A consumer brand that sells phone accessories wants a ducted mini camera quadcopter under its own name, made under contract. The buyers are adults and teenagers from 14 who take pictures of themselves and friends, mostly indoors and in still air. They fly among furniture and people, carry the craft in a bag, and have no wish to repair it.

It must hold its place over a floor without satellite signals and sense a wall ahead. The picture goes live to a phone. The user aims the camera from the handset, anywhere from straight up to straight down. One press on the craft must stop all four propellers, even if its electronics hang. Spare batteries are sold, so the battery must change by hand. It charges from the brand's 5 V USB Micro-B cable. Coloured light shows the craft's position in the dark. The blades need a cover against hair and curtains that comes off by hand for cleaning.

The maker is a contract moulder and assembler of small electronics. Its moulds open in one straight line, without side slides, and final assembly is by hand.

| Target | Value |
|---|---|
| Volume | 60,000 a year |
| Size, with covers on | at most 160 × 140 × 55 mm |
| Flying mass | at most 130 g |
| Full thrust | at least 1.5 × weight |
| Flight time | 10 min |
| Electrical rating | 3.7 V, 40 W |
| Charging | within 3 h |
| Camera travel | 180°, within 4 s |
| Picture | 1080p stills |
| Control range | 100 m in the open |
| Blade cover | 0.5 N from above without touching a blade |
| Hard landing | 5 × weight on one foot |

## Design

**What the limits ask of each rotor**

At 130 g each rotor carries 32.5 g in hover and must reach 49 g. A landing at five times the weight puts 0.13 × 9.81 × 5 = 6.4 N on one foot. I aim lower on mass and work the hover at 28 g a rotor, 112 g in all, because flight time falls quickly with weight.

A 3.7 V, 1,800 mAh pack holds 6.66 Wh. Hover draws an estimated 7.5 A. With a fifth of the charge held back, that gives 1.8 × 0.8 / 7.5 × 60 = 11.5 min.

**Four ducts round a narrow body**

The rotor axes stand at x ±39 and y ±29.5 mm. The bores are 52 mm and the rings 62 mm outside, so neighbouring rings merge along each side. About 26 mm remains between left and right bores for the fuselage.

| Choice | Alternative | Why it loses |
|---|---|---|
| 49 mm propellers | 40 mm | Induced power rises by 49/40; 11.5 min falls to about 9.4 |
| Airframe split level at z 32 | Left and right halves | Vertical duct bores would need side slides |
| Battery under the deck | Battery over it | The 19 mm pack would lift the roof past 52 mm right to the tail |
| Tilt servo behind the camera, with gears | Servo on the tilt axis | 18 mm pod + 13.2 mm servo = 31 mm, in a 26 mm nose |

The shell carries the roof, flanks and ring crowns. The frame carries the ring floors, motor struts and deck. Light strips and leads lie inside the closed rings. Whether the blue light shows through their grey walls in the dark is to be tested; if it doesn't, the walls need a clearer ABS. Below the frame, a belly holds the battery, and a keel with four legs covers the video board. The feet stand 42 × 44 mm apart.

**Lift without gears**

Each propeller sits directly on an outrunner wound for 13,500 rpm/V, which gives 0.71 mN m an ampere.

| | Needed, mN m | Available, mN m |
|---|---|---|
| Hover at 28 g | 1.65 | 2.2 lasting |
| Hover at the 130 g limit | 1.65 × 32.5/28 = 1.92 | 2.2 lasting |
| Full thrust, 53.6 g | 1.65 × 53.6/28 = 3.16 | 3.2 peak |

From a 3.7 V cell that sags to 3.1 V, a rotor lifts 51 g at 30,200 rpm. Four lift 204 g, which is 1.57 times the 130 g limit. A 10,000 rpm/V winding tops out near 27,700 rpm and lifts only about 1.3 times that weight, even with the same resistance.

Two 1.5 × 4 × 2 mm ball bearings guide the shaft. It slides in them and floats by 0.1 mm between hub and clip, so assembly never presses through the balls. Three struts carry each motor. Two are 2.4 mm wide. The third is 4.6 mm wide and hollow underneath, and takes the three motor leads to the fuselage.

**Aiming the camera**

The servo turns 180°. A 21-tooth pinion on a 20-tooth gear makes that 189° at the pod, enough to reach the stops at 92.5° up and down. A foam washer on the idle pivot takes up the gear play and drags by an estimated 1.5 mN m. The drive gives 8 mN m lasting. At 60°/s the full sweep takes 3 s.

**Power, and a stop that needs no processor**

Two cells in parallel feed a fuse, protection, a blade plug and the main switch on the nose board. The roof key turns that switch over through a latch on the nose board, so it cuts the drives whatever the processors do. Plugs and sockets in this path are rated 20 A. The 25 A fuse that the model still lists would let them overheat, so it must become a 20 A one. That has yet to be tested to hold through a burst of full thrust. The 40 W rating takes 40/3.7 = 10.8 A.

The charger gives 0.9 A: 1.8/0.9 = 2 h, plus the tapering end.

The flight board sits on silicone grommets above the deck. Vents in the deck let air pass over it and out under the tail. The video board hangs under the belly's floor, with its heat sink in a window of the keel, so most of its heat leaves away from the pack.

**Covering the blades**

One guard spans both rings of a side and clips over their rims. Its four flat barbs reach 0.75 mm under the ledges; a trial must show that fingers can free them, or the barbs need a slope. Its 1.5 mm rods pass about 2.9 mm over the propeller hubs.

**Pieces that leave a straight-opening mould**

| Pieces | Material | Process | What it asks of the shape |
|---|---|---|---|
| Frame, shell, belly | ABS | injection moulding | about 1.15 mm walls (belly 1 mm), 0.75° draft, all drawn along z |
| Pod halves, bezel, key, battery case and lid | ABS | injection moulding | pod split through the tilt axis |
| Keel, guards, propellers, pinion | PA6 | injection moulding | windows over the guards' barbs, so no slide is needed |
| Tilt gear, pod pivot | acetal (POM) | injection moulding | square spigots gripped by the pod |
| Lens window; sensor window | acrylic; PC | injection moulding | gates where glue or the inner face hides them |
| Panel; foam pads | PC film; foam | die cutting | flat, simple outlines |
| Motor base | aluminium 6061-T6 | turning | tube and both bearing seats in one chucking |
| Bell; hub | steel DC01; brass | drawing; turning | round edge; solder flange |
| Motor shaft | stainless steel 420 | cold heading, then grinding | knurl larger than the shank |
| Four boards | FR4 | etching, reflow | plain outlines |

Bought in: wound stators, magnet rings, bearings, clips, servo, the 1080p camera with its own encoder, a downward flow camera to hold position, an infrared range sensor, light strips, cells, connectors and screws. Flight trials have yet to show that the craft holds its place and senses a wall.

**Leads through moving and closed places**

The motor leads are 26 AWG and end in 5 A plugs. A 20 AWG pair joins the flight board to the nose board. The camera lead wraps loosely round the idle pivot, which takes up the tilt, then drops down a walled duct ahead of the battery. The Wi-Fi aerial lies in a hollow nylon leg, away from cell and boards.

**Building and servicing it upright**

1. Screw the motors to the frame and stick in the light strips.
2. Lay in the closed camera pod; screw on the belly with its boards.
3. Mount the flight board with its key, plug in the motors, then fit servo and pinion.
4. Lower the shell and screw it on from below.
5. Plug in the camera from below and screw on the keel.
6. Slide in the battery, press on the propellers with each shaft backed by a pin, and clip on the guards.

The battery leaves by the tail after a finger frees its latch. A fork levers off a propeller. The flight board and the motors' plugs are reached by taking off battery, guards and shell, and the video board by taking off the keel. The battery's case is welded, so it is replaced whole.

**Check against the brief**

| Target | Verdict |
|---|---|
| 60,000 a year | Not shown yet: every large piece is moulded without slides, but cavities, cycle times and assembly hours must be worked out |
| 160 × 140 × 55 mm | Met: 142.5 × 123.5 × 50 mm over the guards |
| 130 g | To be weighed: 106 g by estimate, which leaves 24 g for the grilles, but only about 17 g if the flight is to last 10 min |
| Thrust 1.5 × weight | To be tested with the grilles on; with open ducts the calculation gives 1.8 at 112 g and a thin 1.57 at 130 g |
| 10 min | To be tested: 11.5 min in hover at 112 g by estimate, but 11.5 × (112/130)^1.5 = 9.2 min at 130 g, a miss. The grilles must keep the craft below about 123 g, and lower still if they cost lift |
| 3.7 V, 40 W | Plugs met: 10.8 A against 20 A; the main switch still needs a rating; board temperature to be tested |
| Charge in 3 h | To be tested: about 2.5 h |
| 180° in 4 s | Met: 185° between stops, 180° in 3 s |
| 1080p stills | Met by the camera module; the live 720p stream to the phone is to be tested |
| 100 m | To be tested |
| 0.5 N on the cover | Missed beside the fuselage, where no rods cover the blades; to be tested on the rods |
| 5 × weight on one foot | To be tested; the leg's root sees about 4 MPa |

**What I trade away**

- At a constant 40 W the pack is empty after 6.66/40 h = 10 min, with no reserve.
- Full thrust draws about 20 A, the whole rating of the main connectors and of a 20 A fuse, and 4.8 A through 5 A motor plugs. It is for short bursts only; the flight board must cut each one back to the motors' lasting torque and hold off the next, which isn't in the model yet. A heating test must set both times before release.
- The propellers run in the flare of the inlet lip, more than 1.5 mm from the wall. The ducts protect more than they add thrust.
- The guards keep cloth off the outboard half of each propeller; the half beside the fuselage is open. Loose hair and a finger still fit between the rods, and a finger fits between the struts from below. The guards must reach in to the fuselage and bear 0.5 N there, and both they and the duct floors need grilles that keep fingers and hair off the blades. Tests must set the openings and show the cost in lift, mass and flight time.
- The camera is aimed but not stabilised, and the open motors have no seals against dust.

**Blades within reach**

The model that follows still has the open guards and duct floors. Both hold up its release.

design.py (build123d, millimetres) builds the pieces and their assembly, and ends with product, the parts list, where each made piece names the folder of its shop programs. Its other words: bodies: what moves as one, the first standing still; joins: how the copies of a body hold; joints: a tree, each at 0 in the pose drawn; stops: copies that meet at the end of a range; couples: gears, screws, belts and cables; cables: drawn only; order: each copy with the way it comes from, and how far; show: about six seconds of the product at work; limbs: a latch, tab or flap that bends as part of its piece; yearly: how many are made in a year; spec: the ratings, loads, sizes and flows of such a product; drives: what moves each axis; tools: tool points with their payload; balances: it walks, flies, swims or balances; tolerances: datums, sizes and fits that matter, by piece. Part 1 of 3:

FILE: design.py
"""Ducted mini camera quadcopter. The nose points to -y, the craft's left is +x."""
import functools
import math

from build123d import *


CUT = Mode.SUBTRACT
DRAFT = 0.75
SLOPE = math.tan(math.radians(DRAFT))
SHUT_OFF = 4  # the lean of edges along which the halves of a mould slide shut on each other
SKIN, WALL = 1.15, 1  # the walls of shell, frame and pod, and of the smaller mouldings
CORNER_R = 0.6  # between the frame's walls
GATE_SINK = 0.5  # room for what is left of a gate on a piece that is glued into a close seat

# Rings and rotors
ROTOR_X, ROTOR_Y = 39, 29.5
BORE_R, RING_R = 26, 31
UNDERSIDE, SEAM, CROWN, HEIGHT = 28, 32, 35.2, 50
LIP_R, SHOULDER_R, BILGE_R, WAIST_R = 3, 1.6, 3.5, 2
# name, side, end, hand (1 turns anticlockwise seen from above), first blade's angle
ROTORS = [("front left", 1, -1, -1, 72), ("front right", -1, -1, 1, 117), ("rear right", -1, 1, -1, 83), ("rear left", 1, 1, 1, 94)]

# Fuselage: y, lean, half width at the seam, shoulder x, z and softness, roof edge x and z, camber
# The cheeks' tips lean over 3 degrees, for the mould shuts along them
HULL = [
    (-47.2, 0.06, 11.2, 11, 42, 0.8, 10.4, 43.5, 0.1),
    (-46.3, 0.04, 11.9, 11.7, 43.3, 0.8, 10.5, 45.8, 0.2),
    (-44.4, 0.02, 12.9, 12.6, 44.2, 0.8, 10.6, 47.6, 0.3),
    (-41, 0.01, 13.2, 12.9, 45.2, 0.8, 10.7, 48.6, 0.4),
    (-31, 0, 12.8, 12.55, 45.4, 0.8, 10.7, 49.3, 0.5),
    (-25, 0, 12.85, 12.55, 45.2, 0.8, 10.6, 49.3, 0.5),
    (-19, 0, 13, 12.6, 41.5, 2.6, 10.45, 49.1, 0.6),
    (-10, 0, 13.4, 12.9, 39, 3.5, 10.1, 48.5, 0.7),
    (0, 0, 13.6, 13.1, 37, 3.5, 9.9, 47.4, 0.9),
    (11, 0, 13.4, 12.9, 36.5, 3.5, 9.7, 45.8, 1),
    (22, 0, 12.9, 12.4, 36.5, 3, 9.4, 43.8, 1),
    (33, 0, 12.7, 12.1, 36, 2.5, 9, 41.3, 1),
    (41, -0.03, 11.9, 11.2, 35, 2, 8.5, 39.1, 0.9),
    (44.6, -0.04, 10.6, 10.1, 34.8, 1.5, 8, 37.9, 0.8),
    (46.6, -0.05, 8.4, 8.1, 34.6, 1.2, 7, 37.1, 0.6),
]
# The side webs sweep up into the flanks: x and rise of the curve's poles, where it ends, and the length over which it fades
WEB_POLES, WEB_FOOT, WEB_FADE = [(9.8, 10.2), (12, 3.6), (15, 0), (22, 0)], 32, 19
ROOM_ENDS = (-29.8, 45.2)

# Nose and camera pod
TILT_Y, TILT_Z, TILT_UP, TILT_STOP = -39, 38.5, 17, 92.5
SLOT_HALF, SLOT_END, BROW_Z = 9.7, -31.4, 46.5
CHEEK_FOOT, CHEEK_BOSS = 30, (13.45, 5.4, 41.4)
GEAR_ROOM_HALF, GEAR_ROOM_R = 10.8, 6.85
JOURNAL_D, JOURNAL_SEAT_D, JOURNAL_END, JOURNAL_SEAT_END = 4, 4.1, 11.9, 12.1
DRAG_WASHER, DRAG_SQUEEZE = (4.1, 6.6, 1), 0.3
POD_R, POD_HALF, POD_EDGE_R = 7.7, 9, 2
SNOUT_LENGTH, SNOUT_R, SNOUT_ROOT_R = 8.8, 7, 7.4
BEZEL_R, BEZEL_DEPTH, BEZEL_LEDGE, WINDOW_R = 5.9, 2.1, 1.2, 4.75
BEZEL_NOTCH_ANGLE, BEZEL_NOTCH = 30, (1.2, 0.7)
WINDOW_DOME_R, WINDOW_HEIGHT, WINDOW_LAND_R = 20.5, 1.6, 4
BEZEL_GATE_R, GATE_WELL_R = 4.2, 5
SPIGOT, SPIGOT_LENGTH, COLLAR_R = 3.4, 1.6, 3
POD_SCREWS, POD_SCREW_SEAT = [(5.8, 3.4), (-5.8, -3.4)], 1.6
CAMERA, CAMERA_BACK, LENS_D, LENS_FRONT = (8, 3), -0.8, 6.4, -7.4

# Tilt drive
MODULE, GEAR_TEETH, PINION_TEETH, BACKLASH = 0.6, 20, 21, 0.04
GEAR_INNER, GEAR_FACE, MESH_ANGLE = 9.15, 1.2, 3
CENTRES = MODULE * (GEAR_TEETH + PINION_TEETH) / 2
SERVO_Y, SERVO_Z = TILT_Y + CENTRES * math.cos(math.radians(MESH_ANGLE)), TILT_Z + CENTRES * math.sin(math.radians(MESH_ANGLE))
SERVO_X, SERVO_LENGTH, SERVO_WIDTH = (-6.2, 7), 16, 8.2
SPLINE_D, SPLINE_FLATS, SPLINE_LENGTH = 2.9, 2.3, GEAR_INNER - SERVO_X[1]
SERVO_FRONT, SERVO_REAR = SERVO_Y - SERVO_WIDTH / 2, SERVO_Y - SERVO_WIDTH / 2 + SERVO_LENGTH
SERVO_RAILS, SERVO_LUGS, SERVO_LUG, SERVO_POST_D = (-5.4, 6.2), [(-8, -20), (8.8, -17)], (3.4, 1.2), 3.2
SERVO_SEAT = SERVO_Z - 1.6

# Roof
PANEL_Y, PANEL_Z, PANEL_TILT, PANEL_SIZE, PANEL_R, PANEL_T = -17.8, 48.75, -2.5, (15.6, 19.4), 2, 0.5
KEY_Y, KEY_D, KEY_LINE, KEY_RELIEF = -0.7, 5.8, 0.45, 0.15
KEY_CAP_D, KEY_RIB, KEY_PLAY, KEY_LUGS, KEY_GUIDE, KEY_TRAVEL = 5.3, 1.2, 0.2, (3.7, 46.7), 44.2, 0.25
KEY_STEM_D, KEY_GRIP = 4.6, 1.2

# Struts and motor seats; angles are those of the front left ring, from +x
SEAT_R, SEAT_FOOT, SEAT_TOP = 7.2, 19.6, 24
THIN_STRUTS, WIRE_STRUT = (20, -100), 140
THIN_WIDTH, THIN_TOPS = 2.4, (23.2, 30.6)
WIRE_WIDTH, WIRE_TOPS = 4.6, (23.6, 31.6)
STRUT_BLEND = 1.6
CHANNEL_WIDTH, WIRE_WINDOW = 2.2, (16, 22)
CHANNEL_END, TAB_GAP = 32.6, 1
RING_TABS, RING_SCREW, RING_SEAT, RING_SPIGOT = (-100, 20), (28.8, -47), 29.4, (2.4, 31)

# Guards: places are measured from the front left rotor
BAND_GAP, BAND_T, BAND_LIP, BAND_FOOT, BAND_END, SADDLE_T = 0.04, 1.2, 0.8, 32.7, -122, 0.9
ROD_R, HOOP_ROD_R, NODE_R = 0.75, 0.66, 0.82
DOME_TOP, DOME_RIM = 40.1, (30.7, 35.7)
HOOP_R = 14.3
BAR_KNEE, BAR_FOOT, FORK = (-2, 1), -2.2, (4.7, -2)
BAR_END, SPOKE_ENDS = -120, (-57, 24)
CLIPS, CLIP_SPAN = (-111, 47), 9
HOOK_WIDTH = 4.2
BARB, BARB_Z, BARB_ROOM = 0.75, 31, 0.25  # the barb's reach, its ledge
BARB_TOP = BARB_Z - BARB_ROOM

# Propeller: radius, chord, pitch angle, thickness, height of the chord's middle over the hub's foot
HUB_R, HUB_HEIGHT = 4.1, 4.4
BLADE = [(3.2, 3.8, 36, 1.3, 2.2), (6, 5.4, 32, 1.2, 2.2), (9.5, 9, 25, 1.1, 2.2), (13, 11, 21, 1, 2.2), (17, 10.4, 18, 0.95, 2.2),
         (21, 8.7, 16, 0.9, 2.2), (23.4, 7.4, 14, 0.85, 2.2), (24.3, 5.6, 14, 0.8, 2.2)]
BLADE_CAMBER = 0.035
PROPELLER_BORE, PROPELLER_BORE_LIMIT = 1.48, 0.035  # the widest bore, swollen by damp, still grips the smallest knurl; a fork levers it off
MARK_D, MARK_DEPTH, HUB_MARK_R, STRUT_MARK_R = 1.2, 0.2, 2.5, 11.5

# Motor, an 1103 outrunner; heights from the top of its seat
BEARING_BORE, SHAFT_PLAY = 1.5, 0.01  # the shaft slides through the tightest bore of a 681X bearing
SHAFT_D, SHAFT_LENGTH, SHAFT_FOOT, PRESS = BEARING_BORE - SHAFT_PLAY, 14.5, -2.4, 0.02
KNURL_D, KNURL_LIMIT, KNURL_LENGTH, SHAFT_TIP = 1.56, 0.025, 3.6, (SHAFT_D - PRESS, 1.3)
BASE_D, BASE_FOOT, BASE_TOP, TUBE_D, TUBE_TOP, TUBE_LAND_D = 9.4, -1, 1.2, 5, 5.4, 3.3
BEARING_D, BEARING_W, BEARING_INNER_D, BEARING_SEAT_D = 4, 2, 2.3, 3.99
BALL_D, BALL_ROW_D = 0.6, 3.3
MOTOR_PCD, MOTOR_SCREW_D, MOTOR_SCREW_PITCH, MOTOR_SCREW_LENGTH = 6.6, 1.4, 0.3, 3
STATOR_D, STATOR_FOOT, STATOR_HEIGHT, STATOR_TEETH, AIR_GAP = 11, 2.2, 3, 9, 0.2
BELL_D, BELL_T, BELL_R, BELL_FOOT, BELL_TOP = 14, 0.5, 1, 2, 6.8  # a drawn cup has a round edge
VENTS, VENT_D, VENT_PCD = 6, 3.2, 8.6  # round windows
HUB_D, HUB_FLANGE_D, HUB_TOP = 2.8, 4, 8  # the flange is the neck under the propeller, with room for a fork
END_PLAY, SHIM, CLIP_D, CLIP_T, GROOVE_D, GROOVE_W = 0.1, (1.55, 2.3, 0.2), 3, 0.3, 1.2, 0.34  # DIN 6799 1.2
CLIP_TOP = BASE_FOOT - END_PLAY - SHIM[2]

# Ring lights: the strip's span and middle, its LEDs, and its foot
STRIP_SPAN, STRIP_MIDDLE, STRIP_LEDS, STRIP_FOOT, STRIP_HEIGHT = 270, -12, 8, 30, 2

# A tub is its rim and its floor, each as height, half width, front, rear. Deck
DECK, TUNNEL_HALF, APRON = 30.9, 11.65, (-31.6, -30.4)
DECK_WINDOWS = [(-11, -6.1, -27.7, -22.4), (-3.9, 3.9, -28, -23.6)]
VENT_WIDTH, DECK_VENTS = 1.2, [(x, 39.8, 44.4) for x in (-7.4, -5, 5, 7.4)]
TUB, TUB_END = [(UNDERSIDE, 12.9, -31.8, 48), (10.6, 12.6, -30.4, 48)], 30
FLOOR, TUB_R, PACK_R = TUB[1][0] + WALL, 2.2, 1.4
DUCT_WALL_T, DUCT_WINDOW = 1.3, (-8.6, 0, -27.8, -25.4)
GUIDE_PLAY, GUIDE_LENGTH, GUIDE_LEAD = 0.1, 6, 12
EAR_END, EAR_HALF, EAR_T, EAR_PIN_X = 23.2, 7, 1.2, 15.6
LATCH_HALF, LATCH_T, LATCH_ROOT, LATCH_CATCH, LATCH_KNEE, LATCH_TIP, LATCH_BARB, LATCH_STOP = 7.5, 1.5, 16, 33.9, 37.2, 41.8, 1.2, 8.4
NOSE_WINDOW = (15, 6)
EYES_DROP, EYES_SLOT, RANGER_X, RANGER_EYES = 3.7, 2.4, -3.4, 3  # the head light, and beside it the range sensor with its emitter and receiver
PACK_SPLIT, PACK_FRONT, PACK_REAR, PACK_WALL = 22.2, -24, 42.1, 0.9
PACK_CASE = [(PACK_SPLIT, 11.35, PACK_FRONT, PACK_REAR), (FLOOR, 11.22, PACK_FRONT + 0.13, 34.8)]
PACK_LID = [PACK_CASE[0], (DECK - 0.2, 11.22, PACK_FRONT + 0.13, 41.6)]
CELL, CELL_FRONT, CELL_PAD, CELL_PAD_Z = (20, 48, 16), -14.3, (13, 4.5, 1), (16.5, 26.2)
BULKHEAD_T, BULKHEAD_END, LEAD_SLOT = 1.2, -6.6, (-9.5, 0.5, 3.2)
POWER_X, POWER_SOCKET, BLADES, BLADE_SIZE, BLADE_LEAD = 4.6, (7, 4.4, 4.9), (-1.75, 1.75), (0.6, 2.4, 4), 0.5
USB_SOCKET, USB_FLANGE, USB_Y = (7.5, 2.5, 5), (10.4, 1), 36.4

# The keel covers the video board and carries the legs; its legs give a track of 42 by 44
KEEL, KEEL_R = [(TUB[1][0], 9.9, -28.2, 37), (2.5, 9.75, -21.2, 27)], 2
LEG_ROOT, FOOT, LEG_WIDTH, LEG_CHANNEL, FOOT_HEIGHT = (9.4, 15.3), (21, 22), 3.3, 1.3, 3
KEEL_VENTS = [*((x, -25.4, -22.4) for x in (2.4, 4.8)), *((x, 17, 25) for x in (-4.8, -2.4, 0, 2.4, 4.8))]
KEEL_LOUVRE = (-8.5, -0.5, 2.4)
KEEL_SCREW_SEAT, PILLAR_D = 5.5, 4.8

# Screws; the belly's rear pair goes into the frame, and its front pair through the frame into the shell
BELLY_SCREWS = [(x, y) for y in (4, -4) for x in (-20, 20)]
WAIST_SCREWS, TAIL_SCREW, TAIL_SEAT = [(-46.5, 0), (46.5, 0)], (0, 41.3), 32.5
BOSS_D, PILOT_D, CLEAR_D, PILOT_TOP = 3.7, 1.35, 1.9, 33.8
SMALL_PILOT_D, SMALL_CLEAR_D = 1.1, 1.6
TINY_SCREW, TINY_PILOT_D, TINY_CLEAR_D = (1.2, 4, 2.2, 0.7), 0.97, 1.4

# Boards
FLIGHT_Z, FLIGHT_T, FLIGHT_HALF, FLIGHT_ENDS, FLIGHT_HOLE_D = 34.4, 1, 10.7, (-12.8, 37.6), 3.8
FLIGHT_TAPER = (16, 9.6)  # from this y it narrows to this half width, and keeps 0.6 from the shell
FLIGHT_MOUNTS = [(-7.1, -9.2), (7.1, -9.2), (-6.6, 33.6), (6.6, 33.6)]
GROMMET_D, GROMMET_LIP, MOUNT_D, BOARD_SCREW_LENGTH = 5.2, 0.8, 3, 3.5
MOUNT_TOP = FLIGHT_Z + FLIGHT_T + GROMMET_LIP - 0.25  # the screws squeeze the grommets' lips by a sixth
PLUG_PITCH, MOTOR_PITCH, SOCKET_DEPTH, SOCKET_T, PLUG_PROUD = 1.25, 1.7, 4.2, 3.2, 1
PLUG_WAYS = (2, 3, 4, 5)
MOTOR_SOCKET, MOTOR_PLUG, MOTOR_SOCKET_X, MOTOR_SOCKET_Y = (4.4, 6.4, 1.5), (3.2, 5.2, 2.1), 7.8, {-1: -2.5, 1: 5.5}
LINK_SOCKETS, LIGHT_SOCKETS, SERVO_SOCKET = [(-4.6, 10.8), (3.9, 10.8)], [(-6.2, 15.1), (6.2, 15.1)], (0, 15.1)
POWER_LEADS = (0.1, 2.9)
BATTERY_PADS, BAROMETER, FLIGHT_ANTENNA = [(x, -10.4) for x in POWER_LEADS], (7, 20.6), (0, 36.2)
SWITCH, PLUNGER = (4.5, 4.5, 5), (2.5, 2)
BAROMETER_SIZE, FOAM_SIZE, FOAM_SQUEEZE = (2, 2.5, 1), (4, 4, 2), 0.65
THIN_BOARD = 0.8
NOSE_BOARD_Y, NOSE_BOARD_Z, NOSE_BOARD_HALF = -28.4, (13.6, 30.6), 10.4
PACK_BOARD_Y, PACK_BOARD_Z, PACK_BOARD_HALF = PACK_FRONT + POWER_SOCKET[2], (12.5, 29.6), 9.9
MAIN_SOCKET, MAIN_PLUG_HEIGHT, MAIN_PIN_Z = (7, 3.2, 5.2), 3.8, 28.6
NOSE_LINK_PADS = [(-8.4 + 1.3 * k, 20.4) for k in range(5)]
CELL_PADS, CHARGE_LAMP = [(7.5, 27.4), (-7.6, 21)], (-0.6, 28.5)
USB_PADS, THERMISTOR_PADS = [[(x, z) for x in (-7.3, -8.6)] for z in (26.9, 25.4)]
VIDEO_Z, VIDEO_HALF, VIDEO_ENDS, VIDEO_BOSS_D = 6.5, 8.2, (-16.4, 14.2), 3.4
VIDEO_MOUNTS = [(x, y) for y in (-11.5, 11.5) for x in (-6, 6)]
KEEL_SCREWS = [*VIDEO_MOUNTS[2:], (4.5, -18.6)]
VIDEO_LINK_PADS, VIDEO_ANTENNA = [(-7.1 + 1.1 * (k % 2), -8.9 + 0.8 * k) for k in range(4)], (0, 12.8)
CAMERA_SOCKET_Y, CAMERA_SOCKET, CAMERA_PLUG = -14.3, (6.8, 2.6, 0.9), (5.6, 1.6, 1.4)
FLOW_Y, FLOW_CAMERA, SINK_Y, SINK, SINK_FINS = -9.2, (6, 6, 2.2), 1.4, (14, 14, 4), 7


def polar(r, angle, z=0):
    return Vector(r * math.cos(math.radians(angle)), r * math.sin(math.radians(angle)), z)


def peg(d, z0, z1, x=0, y=0):
    """A drafted round: d across at z0, narrowing toward z1."""
    return Solid.make_cone(d / 2, d / 2 - SLOPE * abs(z1 - z0), abs(z1 - z0), Plane((x, y, z0), z_dir=(0, 0, z1 - z0)))


def pad(x0, x1, y0, y1, z0, z1, r=0, draft=DRAFT):
    """A drafted block with corners of radius r: full size at z0, narrowing toward z1."""
    outline = Face.make_rect(abs(x1 - x0), abs(y1 - y0), Plane(((x0 + x1) / 2, (y0 + y1) / 2, z0), x_dir=(1, 0, 0), z_dir=(0, 0, z1 - z0)))
    return Solid.extrude_taper(outline.fillet_2d(r, outline.vertices()) if r else outline, (0, 0, z1 - z0), draft)


def turned(points, angle=360):
    """The outline (r, z) revolved about z, evenly to both sides of +x."""
    outline = Face(Wire.make_polygon([(r, 0, z) for r, z in points]))
    return Solid.revolve(outline if angle == 360 else outline.rotate(Axis.Z, -angle / 2), angle, Axis.Z)


def both_sides(shape):
    return [shape, shape.mirror(Plane.YZ)]


def both_ends(shape):
    return [shape, shape.mirror(Plane.XZ)]


def at_rings(shape):
    """A shape drawn about the front left rotor's axis, at all four rings."""
    return [s for end in both_ends(Pos(ROTOR_X, -ROTOR_Y) * shape) for s in both_sides(end)]


def even(rows, count):
    """Rows at even steps, on curves that pass through the given ones without overshoot."""
    steps = [math.hypot(b[0] - a[0], 1.5 * max(abs(v - u) for u, v in zip(a[1:], b[1:]))) for a, b in zip(rows, rows[1:])]
    rates = [[(v - u) / h for u, v in zip(a, b)] for a, b, h in zip(rows, rows[1:], steps)]
    slopes = [rates[0], *([2 * p * q / (p + q) if p * q > 0 else 0 for p, q in zip(a, b)] for a, b in zip(rates, rates[1:])), rates[-1]]
    out = []
    for i in range(count):
        s, k = i * sum(steps) / (count - 1), 0
        while k < len(steps) - 1 and s > steps[k]:
            s, k = s - steps[k], k + 1
        t, h = s / steps[k], steps[k]
        out.append([(1 + 2 * t) * (1 - t) ** 2 * a + t * (1 - t) ** 2 * h * p + t * t * (3 - 2 * t) * b + t * t * (t - 1) * h * q
                    for a, b, p, q in zip(rows[k], rows[k + 1], slopes[k], slopes[k + 1])])
    return out


def hull_section(row, wall):
    """Flank, shoulder, bevel, roof edge and cambered roof, wall inside the skin."""
    y, lean, foot, shoulder_x, shoulder_z, soft, roof_x, roof_z, camber = row
    toward = lambda p, q, length: p + (q - p).normalized() * min(length, 0.45 * (q - p).length)
    flanks, corners = [], []
    for side in (1, -1):
        place = lambda x, z: Vector(side * x, y + lean * (z - SEAM), z)
        a, b = place(foot - wall, SEAM - 1 - wall), place(shoulder_x - wall, shoulder_z - 0.25 * wall)
        c, ridge = place(roof_x - 0.75 * wall, roof_z - wall), place(0, roof_z + 2 * camber - 1.04 * wall)
        b0, b1, c0, c1 = toward(b, a, soft), toward(b, c, soft), toward(c, b, 0.5), toward(c, ridge, 0.5)
        flanks.append([Edge.make_line(a, b0), Edge.make_bezier(b0, b, b1), Edge.make_line(b1, c0), Edge.make_bezier(c0, c, c1)])
        corners.append((a, c1))
    return Wire([*flanks[0], Edge.make_bezier(corners[0][1], ridge, corners[1][1]), *flanks[1][::-1], Edge.make_line(corners[1][0], corners[0][0])])


@functools.cache
def hull(wall=0):
    return Solid.make_loft([hull_section(row, wall) for row in even(HULL, 34)])


def ring_pair(wall):
    """The plan of the two left rings with the web between them."""
    with BuildSketch() as plan:
        with Locations((ROTOR_X, ROTOR_Y), (ROTOR_X, -ROTOR_Y)):
            Circle(RING_R - wall)
        with Locations((ROTOR_X, 0)):
            Rectangle(RING_R + 1 - wall, 2 * ROTOR_Y, align=(Align.MAX, Align.CENTER))
        fillet([v for v in plan.vertices() if abs(v.Y) < 0.01 and v.X > ROTOR_X], WAIST_R + wall)
    return plan.sketch


def from_rotor(edge):
    """How far the middle of an edge lies from the nearer left rotor's axis."""
    return math.hypot((edge @ 0.5).X - ROTOR_X, abs((edge @ 0.5).Y) - ROTOR_Y)


@functools.cache
def wing(wall=0):
    """The crowns of the left rings, with their inlet lips and the web that sweeps up to the flank."""
    sections, top, low = [], CROWN - wall, SEAM - 1.5 - wall
    for y in range(-63, 64, 7):
        fade = math.exp(-(y / WEB_FADE) ** 2)
        inward = lambda x: 0.7 * wall + (1 - fade) * max(0.55 * (x - 12), 0) + (1 - fade) ** 4 * 4
        poles = [*(Vector(x - inward(x), y, top + rise * fade) for x, rise in WEB_POLES), Vector(WEB_FOOT, y, top)]
        rest = Wire.make_polygon([poles[-1], (72, y, top), (72, y, low), (3, y, low), (3, y, poles[0].Z), poles[0]], close=False)
        sections.append(Wire([Edge.make_bezier(*poles), *rest.edges()]))
    plan = ring_pair(wall)
    with BuildPart() as crowns:
        extrude(Pos(0, 0, low - 1) * plan, 25)
        add(Solid.make_loft(sections), mode=Mode.INTERSECT)
        with Locations((ROTOR_X, ROTOR_Y, SEAM), (ROTOR_X, -ROTOR_Y, SEAM)):
            Cylinder(BORE_R + wall, 40, mode=CUT)
        upper = lambda: [e for e in crowns.edges() if min((e @ t).Z for t in (0, 0.5, 1)) > top - 0.1]
        fillet([e for e in upper() if abs(from_rotor(e) - BORE_R - wall) < 0.01], LIP_R - wall)
        fillet([e for e in upper() if from_rotor(e) > RING_R - wall - 0.01 and ((e @ 0.5).X > ROTOR_X or abs((e @ 0.5).Y) > ROTOR_Y)], SHOULDER_R - wall)
    return crowns.part


@functools.cache
def ring_floors(wall=0):
    """The lower halves of the left rings, with the floor of the web."""
    plan = ring_pair(wall)
    with BuildPart() as floors:
        extrude(Pos(0, 0, UNDERSIDE + wall) * plan, SEAM - UNDERSIDE)
        low = floors.edges().group_by(Axis.Z)[0]
        fillet([e for e in low if (e @ 0.5).X > ROTOR_X - RING_R + 1], BILGE_R - wall)
        face = lambda z: BORE_R + (wall - SLOPE * (z - STRIP_FOOT) if wall else SLOPE * (z - SEAM))
        bore = turned([(0, SEAM - 5), *((face(z), z) for z in (SEAM - 5, SEAM + 5)), (0, SEAM + 5)])
        add(both_ends(Pos(ROTOR_X, ROTOR_Y) * bore), mode=CUT)
        if wall:
            fillet([e for e in floors.edges().group_by(Axis.Z)[0] if abs(from_rotor(e) - BORE_R - wall) < 0.05], CORNER_R / 2)
    return floors.part


def floor_room(wall):
    """The hollow of the left ring floors and web, outside the battery tunnel, with a round foot at its wall."""
    beside = Solid.make_box(80, 140, 20, Plane((TUNNEL_HALF + wall, -70, UNDERSIDE + wall)))
    return ring_floors(wall) & beside.fillet(CORNER_R, [beside.edges().filter_by(Axis.Y).group_by(Axis.Z)[0].sort_by(Axis.X)[0]])


def strut_foot(r):
    """Height of the struts' underside at r from the rotor's axis."""
    return SEAT_FOOT + (UNDERSIDE - SEAT_FOOT) * (r - SEAT_R) / (BORE_R - SEAT_R)


def strut_top(tops, r):
    return tops[0] + (tops[1] - tops[0]) * (r - SEAT_R) / (BORE_R - SEAT_R)


def strut(width, tops, angle):
    """A round-backed strut that climbs from the motor seat to the duct, and flares into both."""
    flares = [(-0.8, 1), (-0.1, 0.55), (0.4, 0.2), (1, 0)]
    with BuildPart() as bar:
        for r, flare in (*((SEAT_R + k * STRUT_BLEND, f) for k, f in flares), *((BORE_R - k * STRUT_BLEND, f) for k, f in [(-0.25, 0.7), *flares[2:]][::-1])):
            with BuildSketch(Plane.YZ.offset(r)) as section:
                foot, top, half = strut_foot(max(r, SEAT_R - 0.2)) + 0.1, strut_top(tops, r), (width + flare * STRUT_BLEND) / 2
                Polygon((-half, foot), (half, foot), (half - 0.1, top), (0.1 - half, top), align=None)
                fillet(section.vertices().group_by(Axis.Y)[-1], min(0.4 * width, 1.4))
        loft(ruled=True)
    return bar.part.rotate(Axis.Z, angle)


def dome_z(r):
    """Height of the middle of the guard's rods."""
    return DOME_TOP - (DOME_TOP - DOME_RIM[1]) * (r / DOME_RIM[0]) ** 5


def on_dome(p):
    return Vector(p.X, p.Y, dome_z(math.hypot(p.X, p.Y)))


def rod(a, b):
    """A round rod that follows the dome from a to b."""
    path = Edge.make_spline([on_dome(a + (b - a) * k / 8) for k in range(9)])
    section = Face(Wire.make_circle(ROD_R, Plane(path @ 0, z_dir=path % 0, x_dir=(path % 0).cross((path % 0).cross(Vector(0, 0, 1))))))
    return Solid.sweep(section, Wire(path))


def stud(r, centre, foot):
    """A round-headed post that stands at the height foot; centre is that of its head."""
    with BuildPart() as post:
        with BuildSketch(Plane.XZ):
            with BuildLine():
                head = CenterArc((0, centre.Z), r, 0, 90)
                Polyline(head @ 1, (0, foot), (r + 0.02, foot), head @ 0)
            make_face()
        revolve()
    return post.part.translate((centre.X, centre.Y))


def guard_lattice():
    """The bar, forked spokes and hoop over the front left rotor."""
    knee, fork, foot, end = Vector(BAR_KNEE), Vector(FORK), Vector(BAR_FOOT, ROTOR_Y), polar(DOME_RIM[0], BAR_END)
    tips = [polar(DOME_RIM[0], a) for a in SPOKE_ENDS]
    crossing = lambda b: min((knee + (b - knee) * k / 200 for k in range(200)), key=lambda p: abs(p.length - HOOP_R))
    posts = [stud(NODE_R + 0.08, on_dome(p), CROWN - 0.65) for p in (end, *tips)]
    shoulder = turned([(RING_R - 3, SEAM), (RING_R + 0.25, SEAM), (RING_R + 0.25, CROWN - 1), (RING_R - 1, CROWN + 0.1), (RING_R - 3, CROWN + 0.1)])
    with BuildPart() as lattice:
        with Locations(on_dome(knee), on_dome(fork)):
            Sphere(NODE_R)
        add([post - shoulder for post in posts])
        for a, b in ((knee, end), (knee, foot), (knee, fork), *((fork, tip) for tip in tips)):
            add(rod(a, b))
        hoop = Edge.make_three_point_arc(*[on_dome(p.normalized() * HOOP_R) for p in (crossing(end), Vector(1, 0), crossing(foot))])
        add(Solid.sweep(Face(Wire.make_circle(HOOP_ROD_R, Plane(hoop @ 0, z_dir=hoop % 0, x_dir=(0, 0, 1)))), Wire(hoop)))
    return lattice.part


def flip(p):
    return Vector(p.X, -p.Y)


def waist_points():
    """The front left rotor, the centre of the notch between the rings, and where the notch meets the front ring."""
    centre, waist = Vector(ROTOR_X, -ROTOR_Y), Vector(ROTOR_X + math.sqrt((RING_R + WAIST_R) ** 2 - ROTOR_Y ** 2), 0)
    return centre, waist, centre + (waist - centre).normalized() * RING_R


def saddle():
    """The guard's plate on the waist between two rings."""
    centre, waist, meet = waist_points()
    neck, root, wide = Vector(ROTOR_X + BAR_FOOT - 1, -1.5), Vector(ROTOR_X + 7, -2.4), centre + polar(RING_R - 0.3, 52)
    with BuildSketch() as plate:
        with BuildLine():
            ThreePointArc(neck, root, wide)
            Polyline(wide, meet - Vector(0.1, 0.2), (waist.X - WAIST_R - 0.2, 0), flip(meet - Vector(0.1, 0.2)), flip(wide))
            ThreePointArc(flip(wide), flip(root), flip(neck))
            ThreePointArc(flip(neck), (neck.X - 0.7, 0), neck)
        make_face()
    return plate.sketch


def clip_wedge():
    """The room between the leaning sides that a clip on +x shares with the window over it."""
    half = lambda z: HOOK_WIDTH / 2 + (z - BARB_TOP) * math.tan(math.radians(SHUT_OFF))
    outline = [(RING_R - 5, side * half(z), z) for side, z in ((1, UNDERSIDE), (1, HEIGHT), (-1, HEIGHT), (-1, UNDERSIDE))]
    return Solid.extrude(Face(Wire.make_polygon(outline)), (10, 0, 0))


def make_guard():
    """The left guard; turned half round, it is the right one too."""
    (centre, waist, meet), inner = waist_points(), SHOULDER_R + BAND_GAP
    start, widest = centre + polar(RING_R, BAND_END), centre + polar(RING_R, 0)
    lattice, foot = Pos(centre) * guard_lattice(), centre + on_dome(Vector(BAR_FOOT, ROTOR_Y))
    knot = stud(NODE_R + 0.15, foot, CROWN + 0.1)
    with BuildPart() as guard:
        # Band round the rims, with a lip on their shoulders
        with BuildLine() as rim:
            ThreePointArc(start, widest, meet)
            ThreePointArc(meet, waist - Vector(WAIST_R, 0), flip(meet))
            ThreePointArc(flip(meet), flip(widest), flip(start))
        with BuildSketch(Plane(centre, x_dir=polar(1, BAND_END), z_dir=polar(1, BAND_END - 90))):
            with BuildLine():
                knuckle = Vector(RING_R - SHOULDER_R, CROWN - SHOULDER_R)
                a, b = CenterArc(knuckle, inner, 0, 68), CenterArc(knuckle + Vector(BAND_T - BAND_LIP, 0), inner + BAND_LIP, 0, 76)
                Polyline(a @ 0, ((a @ 0).X, BAND_FOOT), ((b @ 0).X, BAND_FOOT), b @ 0)
                Line(a @ 1, b @ 1)
            make_face()
        sweep(path=rim.line)
        # Saddle on the waist
        extrude(Pos(0, 0, CROWN) * saddle(), SADDLE_T, dir=(0, 0, 1))
        # Clips, each under a window in the lip
        for angle in CLIPS:
            skin, tip = RING_R + BAND_GAP, RING_R - BARB
            window = turned([(RING_R - 3, SEAM), (skin + 0.02, SEAM), (skin + 0.02, CROWN + 2), (RING_R - 3, CROWN + 2)], 2 * CLIP_SPAN) & clip_wedge()
            hook = turned([(skin + 0.02, CROWN - 0.6), (skin + 0.02, BARB_TOP), (tip + 0.03, BARB_TOP), (tip + 0.03, BARB_TOP - 0.3), (skin + 0.1, BARB_TOP - 1.25),
                           (skin + BAND_T + 0.05, BARB_TOP - 1.25), (skin + BAND_T + 0.25, BAND_FOOT + 0.3), (skin + BAND_T + 0.15, CROWN - 0.6)], 2 * CLIP_SPAN) & clip_wedge()
            add(both_ends(Pos(centre) * window.rotate(Axis.Z, angle)), mode=CUT)
            add(both_ends(Pos(centre) * hook.rotate(Axis.Z, angle)))
        # The bar stands on the saddle
        with BuildSketch(Plane.YZ.offset(foot.X)):
            rise = dome_z(ROTOR_Y - 1.7) + 0.1
            Polygon((-1.7, CROWN + 0.2), (1.7, CROWN + 0.2), (1.65, rise), (0, foot.Z + 0.1), (-1.65, rise), align=None)
        extrude(amount=ROD_R + 0.1, both=True)
        add(knot)
        for end in both_ends(lattice):
            add(end)
    return guard.part


def blade_point(row, along, side, hand):
    """A place on a blade's section: along runs from -1 at the trailing to 1 at the leading edge, side from -1 below to 1 above."""
    r, chord, pitch, thick, height = row
    u, v = along * chord / 2, BLADE_CAMBER * chord * (1 - along * along) + side * thick / 2
    c, s = math.cos(math.radians(pitch)), math.sin(math.radians(pitch))
    return Vector(r, hand * (u * c - v * s), height + u * s + v * c)


def propeller(hand):
    """Three twisted blades on a hub that is pressed on the shaft's knurl."""
    turns = [k * math.pi / 8 for k in range(4, 20)]
    full = lambda v: math.copysign(abs(v) ** 0.7, v) if abs(v) > 1e-6 else 0
    blade = Solid.make_loft([Wire(Edge.make_spline([blade_point(row, math.cos(t), full(math.sin(t)), hand) for t in turns], periodic=True, parameters=list(range(17))))
                             for row in even(BLADE, 14)])
    with BuildPart() as prop:
        Cylinder(HUB_R, HUB_HEIGHT, align=(Align.CENTER, Align.CENTER, Align.MIN))
        fillet(prop.edges().sort_by(Axis.Z)[-1], 0.4)
        with PolarLocations(0, 3):
            add(blade)
        add(turned([(0, -1), (SHAFT_D / 2 + 0.3, -1), (SHAFT_D / 2 + 0.3, 0), (PROPELLER_BORE / 2, 0.3), (PROPELLER_BORE / 2, HUB_HEIGHT + 1), (0, HUB_HEIGHT + 1)]), mode=CUT)
        add(turned([(1.75, -1), (3, -1), (2.95, HUB_HEIGHT - 1.2), (1.85, HUB_HEIGHT - 1.2)]), mode=CUT)  # the hub is cored from below
        if hand < 0:
            add(peg(MARK_D, HUB_HEIGHT + 0.1, HUB_HEIGHT - MARK_DEPTH, -HUB_MARK_R), mode=CUT)
    return prop.part


def make_propeller_cw():
    return propeller(-1)


def make_propeller_ccw():
    return propeller(1)


def panel_plane():
    return Plane((0, PANEL_Y, PANEL_Z)).rotated((PANEL_TILT, 0, 0))


def camera_slot():
    return pad(-SLOT_HALF, SLOT_HALF, -52, SLOT_END, SEAM - 1, HEIGHT + 1, 1.6)


def key_mark():
    """The power symbol, sunk in the roof: an open ring round the key, and a bar across its edge."""
    with BuildPart() as mark:
        with BuildSketch(Plane((0, KEY_Y, KEY_GUIDE))):
            with BuildLine():
                CenterArc((0, 0), KEY_D / 2, -55, 290)
            trace(line_width=KEY_LINE)
            with Locations((0, -KEY_D / 4)):
                Rectangle(KEY_LINE, 0.7 * KEY_D)
        extrude(amount=8)
        add(Pos(0, 0, -KEY_RELIEF) * hull(), mode=CUT)
    return mark.part


def make_power_key():
    """Its hollow stem is pressed on the switch's plunger before the shell comes down over it; two lugs keep its symbol straight."""
    (reach, lug_top), mark, under = KEY_LUGS, key_mark(), KEY_LUGS[1] - 0.2
    seat, grip = FLIGHT_Z + FLIGHT_T + SWITCH[2], PLUNGER[0] / 2 - PRESS
    foot = seat - KEY_GRIP
    with BuildPart() as key:
        add(peg(KEY_CAP_D, under, HEIGHT, 0, KEY_Y) & hull())
        add(mark, mode=CUT)
        add(pad(-reach, reach, KEY_Y - KEY_RIB / 2, KEY_Y + KEY_RIB / 2, lug_top, KEY_GUIDE))
        add(peg(KEY_STEM_D, under + 0.1, foot, 0, KEY_Y))
        add(Pos(0, KEY_Y) * turned([(0, foot), (grip + 0.25, foot), (grip, foot + 0.25), (grip, seat), (grip - 0.2, seat), (grip - 0.28, under), (0, under)]), mode=CUT)
    return key.part


def at_ring_screws(shape):
    """A shape drawn at RING_SCREW's radius on +x, at the screw of each ring."""
    return at_rings(shape.rotate(Axis.Z, RING_SCREW[1]))


def make_shell():
    """Roof, flanks, cheeks, webs and ring crowns in one moulding."""
    boss_x, boss_width, boss_top = CHEEK_BOSS
    room = hull(SKIN) & pad(-20, 20, *ROOM_ENDS, SEAM - 3, HEIGHT + 4)
    gear_room = pad(-GEAR_ROOM_HALF, GEAR_ROOM_HALF, TILT_Y - GEAR_ROOM_R - 0.1, ROOM_ENDS[0] + 1, SEAM - 1, BROW_Z)
    gear_room = gear_room.fillet(GEAR_ROOM_R, [gear_room.edges().filter_by(Axis.X).group_by(Axis.Z)[-1].sort_by(Axis.Y)[0]])
    mark = key_mark()
    with BuildPart() as shell:
        add(hull())
        add(both_sides(wing()))
        # Bosses on the cheeks, over the trunnion seats
        cheek_boss = pad(-boss_x, boss_x, TILT_Y - boss_width / 2, TILT_Y + boss_width / 2, SEAM + 1, boss_top)
        add(cheek_boss.fillet(2.4, cheek_boss.edges().filter_by(Axis.X).group_by(Axis.Z)[-1]))
        split(bisect_by=Plane.XY.offset(SEAM))
        add(room, mode=CUT)
        add(both_sides(wing(SKIN)), mode=CUT)
        # Channels that guide the barbs of the guards past the rim, backed from inside
        floor = RING_R - BARB - 0.02
        backing = turned([(floor - SKIN, SEAM), (floor + 0.1, SEAM), (floor + 0.1, CROWN - 0.9), (floor - SKIN - 0.03, CROWN - 0.9)], CLIP_SPAN + 4)
        channel = turned([(floor, SEAM - 1), (RING_R + 1, SEAM - 1), (RING_R + 1, CROWN), (floor - 0.06, CROWN)], CLIP_SPAN - 0.5)
        add([s for angle in CLIPS for s in at_rings(backing.rotate(Axis.Z, angle))])
        add([s for angle in CLIPS for s in at_rings(channel.rotate(Axis.Z, angle))], mode=CUT)
        # Slot for the camera, with room for its gear and seats for its journals
        add(camera_slot(), mode=CUT)
        add(gear_room, mode=CUT)
        seat = pad(-JOURNAL_SEAT_END - 0.1, JOURNAL_SEAT_END + 0.1, TILT_Y - JOURNAL_SEAT_D / 2 - 0.12, TILT_Y + JOURNAL_SEAT_D / 2 + 0.12, SEAM - 1, TILT_Z + JOURNAL_SEAT_D / 2)
        add(seat.fillet(JOURNAL_SEAT_D / 2, seat.edges().filter_by(Axis.X).group_by(Axis.Z)[-1]), mode=CUT)
        # Recess for the panel, backed from inside
        with BuildSketch(panel_plane().offset(-SKIN)):
            RectangleRounded(PANEL_SIZE[0] + 1.4, PANEL_SIZE[1] + 1.6, PANEL_R + 0.6)
        extrude(amount=SKIN + 0.05)
        with BuildSketch(panel_plane()):
            RectangleRounded(PANEL_SIZE[0] + 0.5, PANEL_SIZE[1] + 0.5, PANEL_R + 0.25)
        extrude(amount=3, taper=-10, mode=CUT)
        # Guide of the power key, with a lead-in and a slot for its lugs; it leaves the key free to sway with its board
        add(peg(KEY_CAP_D + 2.4, KEY_LUGS[1] + 0.9, KEY_GUIDE, 0, KEY_Y))
        add(peg(KEY_CAP_D + 2 * KEY_PLAY + 0.08, KEY_GUIDE - 0.1, HEIGHT, 0, KEY_Y), mode=CUT)
        add(pad(-KEY_LUGS[0] - 0.5, KEY_LUGS[0] + 0.5, KEY_Y - KEY_RIB / 2 - 1.5 * KEY_PLAY, KEY_Y + KEY_RIB / 2 + 1.5 * KEY_PLAY, KEY_GUIDE - 0.1, KEY_LUGS[1] + KEY_PLAY), mode=CUT)
        add(Solid.make_cone(KEY_CAP_D / 2 + KEY_PLAY + 0.5, KEY_CAP_D / 2, KEY_PLAY + 0.5, Plane((0, KEY_Y, KEY_GUIDE - 0.1))), mode=CUT)
        add(mark, mode=CUT)
        # Screw bosses
        add([*(peg(BOSS_D, CROWN - 0.5, UNDERSIDE + SKIN, *p) for p in WAIST_SCREWS), *(peg(BOSS_D, CROWN, UNDERSIDE + SKIN, *p) for p in BELLY_SCREWS[2:]),
             peg(BOSS_D + 0.05, 41, TAIL_SEAT + SKIN, *TAIL_SCREW) & hull(SKIN / 2)])
        add([*(peg(PILOT_D + 0.03, UNDERSIDE, PILOT_TOP, *p) for p in (*WAIST_SCREWS, *BELLY_SCREWS[2:])), peg(PILOT_D + 0.03, TAIL_SEAT, TAIL_SEAT + 5.7, *TAIL_SCREW)], mode=CUT)
        spigot_d, spigot_foot = RING_SPIGOT
        add(at_ring_screws(turned([(BORE_R + 0.7, SEAM), (RING_R - 0.6, SEAM), (RING_R - 1, CROWN - 0.7), (BORE_R + 1.8, CROWN - 0.7), (BORE_R + 0.7, CROWN - 2)], 6.5)))
        add(at_ring_screws(peg(spigot_d, SEAM + 0.5, spigot_foot, RING_SCREW[0])))
        add(at_ring_screws(peg(TINY_PILOT_D + 0.05, spigot_foot - 0.5, RING_SEAT + TINY_SCREW[1] + 0.6, RING_SCREW[0])), mode=CUT)
    return shell.part


def make_panel():
    with BuildPart() as panel:
        with BuildSketch():
            RectangleRounded(*PANEL_SIZE, PANEL_R)
        extrude(amount=PANEL_T)
    return panel.part


def along_wire_strut(points, width):
    """The outline (r, z), that wide, in the middle plane of the wire strut."""
    outline = Face(Wire.make_polygon([(r, -width / 2, z) for r, z in points]))
    return Solid.extrude(outline, (0, width, 0)).rotate(Axis.Z, WIRE_STRUT)


def motor_screw_places():
    """Seen from the wire strut, which passes between two of them."""
    return [polar(MOTOR_PCD / 2, a) for a in (60, 180, 300)]


def spider():
    """A motor seat with its three struts."""
    with BuildPart() as seat:
        add(peg(2 * SEAT_R, SEAT_FOOT, SEAT_TOP))
        fillet(seat.edges().sort_by(Axis.Z)[-1], 0.3)
        for angle in THIN_STRUTS:
            add(strut(THIN_WIDTH, THIN_TOPS, angle))
        add(strut(WIRE_WIDTH, WIRE_TOPS, WIRE_STRUT))
        # Pilot for the motor's base, and the hollow for its screw heads
        pocket = SEAT_TOP + BASE_FOOT
        add(turned([(0, pocket), (BASE_D / 2 + 0.1, pocket), (BASE_D / 2 + 0.1, SEAT_TOP - 0.3), (BASE_D / 2 + 0.4, SEAT_TOP), (BASE_D / 2 + 0.4, SEAT_TOP + 1), (0, SEAT_TOP + 1)]), mode=CUT)
        add(peg(2 * (SEAT_R - SKIN), SEAT_FOOT - 1, pocket - SKIN), mode=CUT)
        add(peg(CLIP_D + 0.6, SEAT_FOOT, SEAT_TOP), mode=CUT)
        for p in motor_screw_places():
            add(peg(SMALL_CLEAR_D + 0.03, SEAT_FOOT, SEAT_TOP, p.X, p.Y).rotate(Axis.Z, WIRE_STRUT), mode=CUT)
    return seat.part


def wire_way():
    """Down through the seat, along under the wide strut, and up into the web. Both slots pass the motor's plug, and the leads slip in past a tab."""
    under = lambda r: strut_top(WIRE_TOPS, r) - SKIN - 0.05
    (near, far), low, past = WIRE_WINDOW, SEAT_FOOT - 1.6, BORE_R + SKIN + 0.4
    with BuildPart() as way:
        add(along_wire_strut([(0, low), (0, SEAT_TOP + 1), (SEAT_R - 0.8, SEAT_TOP + 1), (SEAT_R - 0.8, under(SEAT_R - 0.8)), (near, under(near)), (near, SEAM), (far, SEAM),
                              (far, under(far)), (past, under(past)), (CHANNEL_END, under(past)), (CHANNEL_END, low)], WIRE_WIDTH))
        half = CHANNEL_WIDTH / 2 + SLOPE * (strut_top(WIRE_TOPS, far) - low)
        add(pad(-1, CHANNEL_END + 1, -half, half, low, SEAM + 1).rotate(Axis.Z, WIRE_STRUT), mode=Mode.INTERSECT)
        ends = (near + 1.5, far - 1.5)
        tab = along_wire_strut([*((r, strut_foot(r)) for r in ends), *((r, strut_foot(r) + 0.1 + SKIN) for r in ends[::-1])], CHANNEL_WIDTH)
        add(tab.translate(polar(TAB_GAP, WIRE_STRUT + 90)), mode=CUT)
    return way.part


def vents(slots, z0, z1):
    return [pad(x - VENT_WIDTH / 2, x + VENT_WIDTH / 2, y0, y1, z0, z1, 0.4) for x, y0, y1 in slots]

def make_frame():
    """Ring floors, struts, motor seats, and the deck over the battery."""
    edge = [Vector(row[2] - 0.03, row[0]) for row in even(HULL, 34)]
    seat_z = SERVO_Z - SERVO_WIDTH / 2
    with BuildPart() as frame:
        with BuildSketch(Plane.XY.offset(CHEEK_FOOT)):
            with BuildLine():
                Spline(*edge)
                Spline(*[(-p.X, p.Y) for p in edge])
                for p in (edge[0], edge[-1]):
                    Line(p, (-p.X, p.Y))
            make_face()
        extrude(amount=SEAM - CHEEK_FOOT)
        fillet(frame.edges().group_by(Axis.Z)[0].sort_by(Axis.Y)[0], 1.6)
        add(both_sides(ring_floors()))
        add(both_sides(floor_room(SKIN)), mode=CUT)
        add(at_rings(spider()))
        add(at_rings(wire_way()), mode=CUT)
        # Dots on the struts of the clockwise motors
        rise = strut_top(WIRE_TOPS, STRUT_MARK_R)
        dots = at_rings(peg(MARK_D, rise - 0.5, rise + 2 * MARK_DEPTH, STRUT_MARK_R).rotate(Axis.Z, WIRE_STRUT))
        add([dot for dot in dots if dot.center().X * dot.center().Y < 0])
        # Battery tunnel, camera opening and the windows for the leads
        add(pad(-TUNNEL_HALF - 0.3, TUNNEL_HALF + 0.3, APRON[0], APRON[1] + 1, DECK + 0.5, UNDERSIDE))
        tunnel = pad(-TUNNEL_HALF, TUNNEL_HALF, APRON[1], 60, UNDERSIDE - 1, DECK)
        add(tunnel.fillet(CORNER_R, [e for e in tunnel.edges() if e.center().Z > UNDERSIDE]), mode=CUT)
        add(pad(-GEAR_ROOM_HALF, GEAR_ROOM_HALF, -60, APRON[0], UNDERSIDE - 1, SEAM + 1), mode=CUT)
        add([pad(*window, DECK - 1, SEAM + 1, 0.5) for window in DECK_WINDOWS], mode=CUT)
        # Air that comes in behind the pod passes over the flight board and leaves under the tail
        add(vents(DECK_VENTS, DECK - 1, SEAM + 1), mode=CUT)
        # Tabs that locate the ring crowns
        tab = turned([(RING_R - 2.25, UNDERSIDE + 1.1), (RING_R - 0.7, SEAM - 1.4), (RING_R - 0.7, SEAM - 0.3), (RING_R - SKIN - 0.05, SEAM - 0.1),
                      (RING_R - SKIN - 0.05, SEAM + 0.6), (RING_R - SKIN - 0.3, SEAM + 0.9), (RING_R - 2.2, SEAM + 0.9)], 6)
        add([t for angle in RING_TABS for t in at_rings(tab.rotate(Axis.Z, angle))])
        # Pads for the screws that hold the crowns down, behind the light strips
        (spigot_d, spigot_foot), strip_back, r = RING_SPIGOT, BORE_R + SKIN + 0.35, RING_SCREW[0]
        add(at_ring_screws(turned([(BORE_R + 0.6, UNDERSIDE + 0.6), (r - 0.6, UNDERSIDE + 0.6), (RING_R - 0.9, RING_SEAT + 0.3), (RING_R - 0.6, spigot_foot), (strip_back + 0.02, spigot_foot),
                                   (strip_back, STRIP_FOOT - 0.05), (BORE_R + 0.6, STRIP_FOOT - 0.05)], 9)))
        add([*at_ring_screws(peg(spigot_d + 0.25, SEAM + 1, spigot_foot, r)), *at_ring_screws(peg(TINY_SCREW[2] + 0.25, UNDERSIDE - 1, RING_SEAT, r))], mode=CUT)
        add(at_ring_screws(peg(TINY_CLEAR_D + 0.03, UNDERSIDE, SEAM, r)), mode=CUT)
        # Ledges for the barbs of the guards, backed from inside
        floor = RING_R - BARB - 0.02
        backing = turned([(floor - SKIN - 0.03, UNDERSIDE + 1.2), (RING_R - 0.85, BARB_Z), (RING_R - 0.85, SEAM - 0.3), (floor - SKIN, SEAM - 0.3)], CLIP_SPAN + 4)
        notch = turned([(floor - 0.03, UNDERSIDE), (RING_R + 1, UNDERSIDE), (RING_R + 1, BARB_Z), (floor, BARB_Z)], CLIP_SPAN - 0.5)
        add([s for angle in CLIPS for s in at_rings(backing.rotate(Axis.Z, angle))])
        add([s for angle in CLIPS for s in at_rings(notch.rotate(Axis.Z, angle))], mode=CUT)
        # Posts under the pod's journals
        add(both_sides(pad(GEAR_ROOM_HALF, JOURNAL_SEAT_END, TILT_Y - JOURNAL_SEAT_D / 2, TILT_Y + JOURNAL_SEAT_D / 2, SEAM - 0.5, TILT_Z - 1)))
        with Locations((0, TILT_Y, TILT_Z - (JOURNAL_D - JOURNAL_SEAT_D) / 2 - 0.03)):
            Cylinder(JOURNAL_SEAT_D / 2, 30, rotation=(0, 90, 0), mode=CUT)
        # Cradle of the servo, and the posts for its lugs
        add([pad(x - 0.6, x + 0.6, APRON[0] + 0.02, SERVO_REAR + 1.15, DECK + 0.5, seat_z + 0.9) for x in SERVO_RAILS])
        add([peg(SERVO_POST_D + 0.15, DECK + 0.5, SERVO_SEAT, *p) for p in SERVO_LUGS])
        add([peg(SMALL_PILOT_D + 0.03, SERVO_SEAT, SEAM + 0.5, *p) for p in SERVO_LUGS], mode=CUT)
        add(pad(SERVO_X[0] - 0.09, SERVO_X[1] + 0.09, SERVO_FRONT - 0.09, SERVO_REAR + 0.09, seat_z + 3, seat_z), mode=CUT)
        # Posts of the flight board
        shoulder, top = FLIGHT_Z - GROMMET_LIP, MOUNT_TOP
        post = turned([(0, DECK + 0.5), (2.3, DECK + 0.5), (2.25, shoulder), (MOUNT_D / 2, shoulder), (MOUNT_D / 2 - 0.03, top), (0, top)])
        add([Pos(p) * post for p in FLIGHT_MOUNTS])
        add([peg(SMALL_PILOT_D + 0.03, top, DECK + 0.8, *p) for p in FLIGHT_MOUNTS], mode=CUT)
        # Screw and pin holes; the tail screw is sunk to let the battery pass
        add(peg(5.8, DECK + 0.5, TAIL_SEAT + SKIN, *TAIL_SCREW))
        add(peg(3.6, DECK - 1, TAIL_SEAT, *TAIL_SCREW), mode=CUT)
        add(peg(CLEAR_D, TAIL_SEAT - 1, TAIL_SEAT + 2, *TAIL_SCREW), mode=CUT)
        add([peg(CLEAR_D, UNDERSIDE - 0.5, UNDERSIDE + 2, *p) for p in (*BELLY_SCREWS[2:], *WAIST_SCREWS, (EAR_PIN_X, 0), (-EAR_PIN_X, 0))], mode=CUT)
        add([peg(BOSS_D, UNDERSIDE + 0.5, PILOT_TOP - 0.5, *p) for p in BELLY_SCREWS[:2]])
        add([peg(PILOT_D + 0.08, UNDERSIDE - 0.5, PILOT_TOP, *p) for p in BELLY_SCREWS[:2]], mode=CUT)
    return frame.part


def tub(rows, wall, radius):
    """A tub between its rim and its floor, wall inside the skin."""
    (rim, *upper), (floor, *lower) = rows
    way = math.copysign(1, rim - floor)
    slopes = [(a - b) / (rim - floor) for a, b in zip(upper, lower)]
    with BuildPart() as shape:
        for z in (rim + way * 0.5 * bool(wall), floor + way * wall):
            half, front, rear = [v + s * (z - floor) + inward * wall * math.hypot(1, s) for v, s, inward in zip(lower, slopes, (-1, 1, -1))]
            with BuildSketch(Plane((0, (front + rear) / 2, z))):
                Rectangle(2 * half, rear - front)
        loft(ruled=True)
        fillet([e for e in shape.edges() if way * (rim - e.center().Z) > 0.1], radius - wall)
    return shape.part


def nose_plane():
    """The belly's front face: origin in the middle of its top edge, y up, z outward."""
    (top, _, front, _), (bottom, _, chin, _) = TUB
    return Plane((0, front, top), x_dir=(1, 0, 0), z_dir=(0, bottom - top, front - chin))


def nose_notch():
    width, height = NOSE_WINDOW
    with BuildPart() as notch:
        with BuildSketch(nose_plane().offset(0.5)):
            Polygon((-width / 2, 1), (0.4 - width / 2, -height), (width / 2 - 0.4, -height), (width / 2, 1), align=None)
        extrude(amount=-WALL - 1)
    return notch.part


def across(points, half):
    """The outline (y, z), drawn out to half on both sides."""
    return Solid.extrude(Face(Wire.make_polygon([(-half, y, z) for y, z in points])), (2 * half, 0, 0))


def behind_belly():
    """The room behind the slanted edge of the belly's open tail."""
    return pad(-20, 20, TUB_END, 60, 0, HEIGHT).rotate(Axis((0, TUB_END, FLOOR), (1, 0, 0)), -12)


def make_belly():
    """The battery's tunnel, with its latch, and a closed floor that keeps the leads and the video board's heat from the pack."""
    under, video_top, side = TUB[1][0], VIDEO_Z + THIN_BOARD, PACK_CASE[1][1] + GUIDE_PLAY
    inside, stop = tub(TUB, 0.4, TUB_R), PACK_FRONT - 0.02
    with BuildPart() as belly:
        add(tub(TUB, 0, TUB_R))
        add(behind_belly(), mode=CUT)
        # Ears for the screws, with a pin and a gusset each
        add(pad(-EAR_END, EAR_END, -EAR_HALF, EAR_HALF, UNDERSIDE, UNDERSIDE - EAR_T, 3))
        with BuildSketch(Plane.XZ):
            Polygon((-EAR_END + 2, UNDERSIDE - 1), (-12, UNDERSIDE - 4.5), (12, UNDERSIDE - 4.5), (EAR_END - 2, UNDERSIDE - 1), align=None)
        extrude(amount=0.5, both=True)
        add(both_sides(peg(CLEAR_D - 0.15, UNDERSIDE - 0.5, UNDERSIDE + 0.95, EAR_PIN_X)))
        add(tub(TUB, WALL, TUB_R), mode=CUT)
        for x, y in BELLY_SCREWS:
            add(peg(CLEAR_D, UNDERSIDE - 2, UNDERSIDE + 1, x, y), mode=CUT)
        # Latch: a tongue of the floor with an eye for the battery's barb. Its lip slopes to a ridge, so that a finger pushed in under the pack opens it
        low, drop = FLOOR - LATCH_T, FLOOR - 2 * LATCH_T
        add(across([(LATCH_ROOT - 3.5, FLOOR), (LATCH_KNEE, FLOOR), (LATCH_TIP - 1.2, low), (LATCH_TIP - 0.8, low + 0.5), (LATCH_TIP, low + 0.5), (LATCH_TIP, drop),
                    (LATCH_TIP - 1.5, drop), (LATCH_KNEE - 0.3, low), (LATCH_ROOT - 2, low), (LATCH_ROOT - 3.5, under + 0.1)], LATCH_HALF))
        add(both_sides(pad(LATCH_HALF, LATCH_HALF + 1.2, LATCH_ROOT, LATCH_TIP + 1, FLOOR - 2, FLOOR + 0.5, 0.5)), mode=CUT)
        add(pad(-2.3, 2.3, LATCH_CATCH - 3.4, LATCH_CATCH + 0.3, FLOOR - 2, FLOOR + 0.5), mode=CUT)
        # A notch in the lip lets the driver up to the tail screw
        add(pad(-1.9, 1.9, TAIL_SCREW[1] - 1.9, LATCH_TIP + 3, FLOOR - 4, FLOOR + 0.5, 1.8), mode=CUT)
        # Bosses of the video board and the keel, and ribs that locate the keel's rim
        for places, foot in ((VIDEO_MOUNTS, video_top), (KEEL_SCREWS[2:], VIDEO_Z)):
            add([peg(VIDEO_BOSS_D, under + 0.2, foot, *p) for p in places])
            add([peg(SMALL_PILOT_D + 0.03, foot, FLOOR - 0.6, *p) for p in places], mode=CUT)
        rim = KEEL[0][1] - WALL - 0.05
        add([rib for ends in ((-21, -15), (1, 8)) for rib in both_sides(pad(rim - WALL, rim, *ends, under + 0.2, under - 1))])
        # Tapered guides that centre the pack before it meets the blades
        with BuildSketch(Plane.XY.offset(FLOOR - 0.5)):
            Polygon((side, PACK_FRONT + 0.2), (side + 1.2, PACK_FRONT + 0.2), (side + 1.2, PACK_FRONT + GUIDE_LENGTH + GUIDE_LEAD),
                    (side + 0.45, PACK_FRONT + GUIDE_LENGTH + GUIDE_LEAD), (side, PACK_FRONT + GUIDE_LENGTH), align=None)
            mirror(about=Plane.YZ)
        extrude(amount=PACK_SPLIT - FLOOR + 1, taper=DRAFT)
        # Stops for the battery, which keep a crash off its plug; the right one is the wall of the duct in which the leads go down to the keel
        add(pad(8.8, 12, NOSE_BOARD_Y + THIN_BOARD + 1, stop, FLOOR - 0.5, FLOOR + 4) & inside)
        add([pad(-12, -MAIN_SOCKET[0] / 2 - 0.5, stop - DUCT_WALL_T, stop, FLOOR - 0.5, UNDERSIDE - 0.5) & inside, pad(-12, 0.8, stop - DUCT_WALL_T, stop, FLOOR - 0.5, FLOOR + 8) & inside,
             pad(-12, 1 - NOSE_BOARD_HALF, NOSE_BOARD_Y, stop, FLOOR - 0.5, UNDERSIDE - 0.5) & inside])
        add(pad(*DUCT_WINDOW, under - 0.5, FLOOR + 0.2, 0.5), mode=CUT)
        # Slots for the nose board, and the notch for the sensor window
        add(both_sides(pad(NOSE_BOARD_HALF - 1, 12, TUB[0][2], NOSE_BOARD_Y + THIN_BOARD + 1.3, FLOOR - 0.5, UNDERSIDE - 0.5) & inside))
        add(pad(-NOSE_BOARD_HALF - 0.25, NOSE_BOARD_HALF + 0.25, NOSE_BOARD_Y - 0.25, NOSE_BOARD_Y + THIN_BOARD + 0.25, UNDERSIDE, NOSE_BOARD_Z[0]), mode=CUT)
        add(nose_notch(), mode=CUT)
    return belly.part


LEG_LENGTH = math.dist(LEG_ROOT, FOOT)


def at_legs(shape):
    """A shape drawn along +x from a leg's root, at all four legs."""
    angle = math.degrees(math.atan2(FOOT[1] - LEG_ROOT[1], FOOT[0] - LEG_ROOT[0]))
    return [s for end in both_ends(Pos(LEG_ROOT) * shape.rotate(Axis.Z, angle)) for s in both_sides(end)]


def along_leg(points, half):
    """The outline (distance from the root, z), drawn out to half on both sides of a leg."""
    return Solid.extrude(Face(Wire.make_polygon([(u, -half, z) for u, z in points])), (0, 2 * half, 0))


def over_leg():
    """The room above a leg's sloping back, between leaning sides."""
    rim, tip = KEEL[0][0], LEG_LENGTH + LEG_WIDTH / 2 + 0.3
    back = along_leg([(2.6, rim), (tip, FOOT_HEIGHT), (tip + 2, FOOT_HEIGHT), (tip + 2, rim + 1), (2.6, rim + 1)], LEG_WIDTH)
    return back & pad(0, tip + 1, -LEG_WIDTH / 2 - 1, LEG_WIDTH / 2 + 1, rim + 0.5, 0, draft=SHUT_OFF)
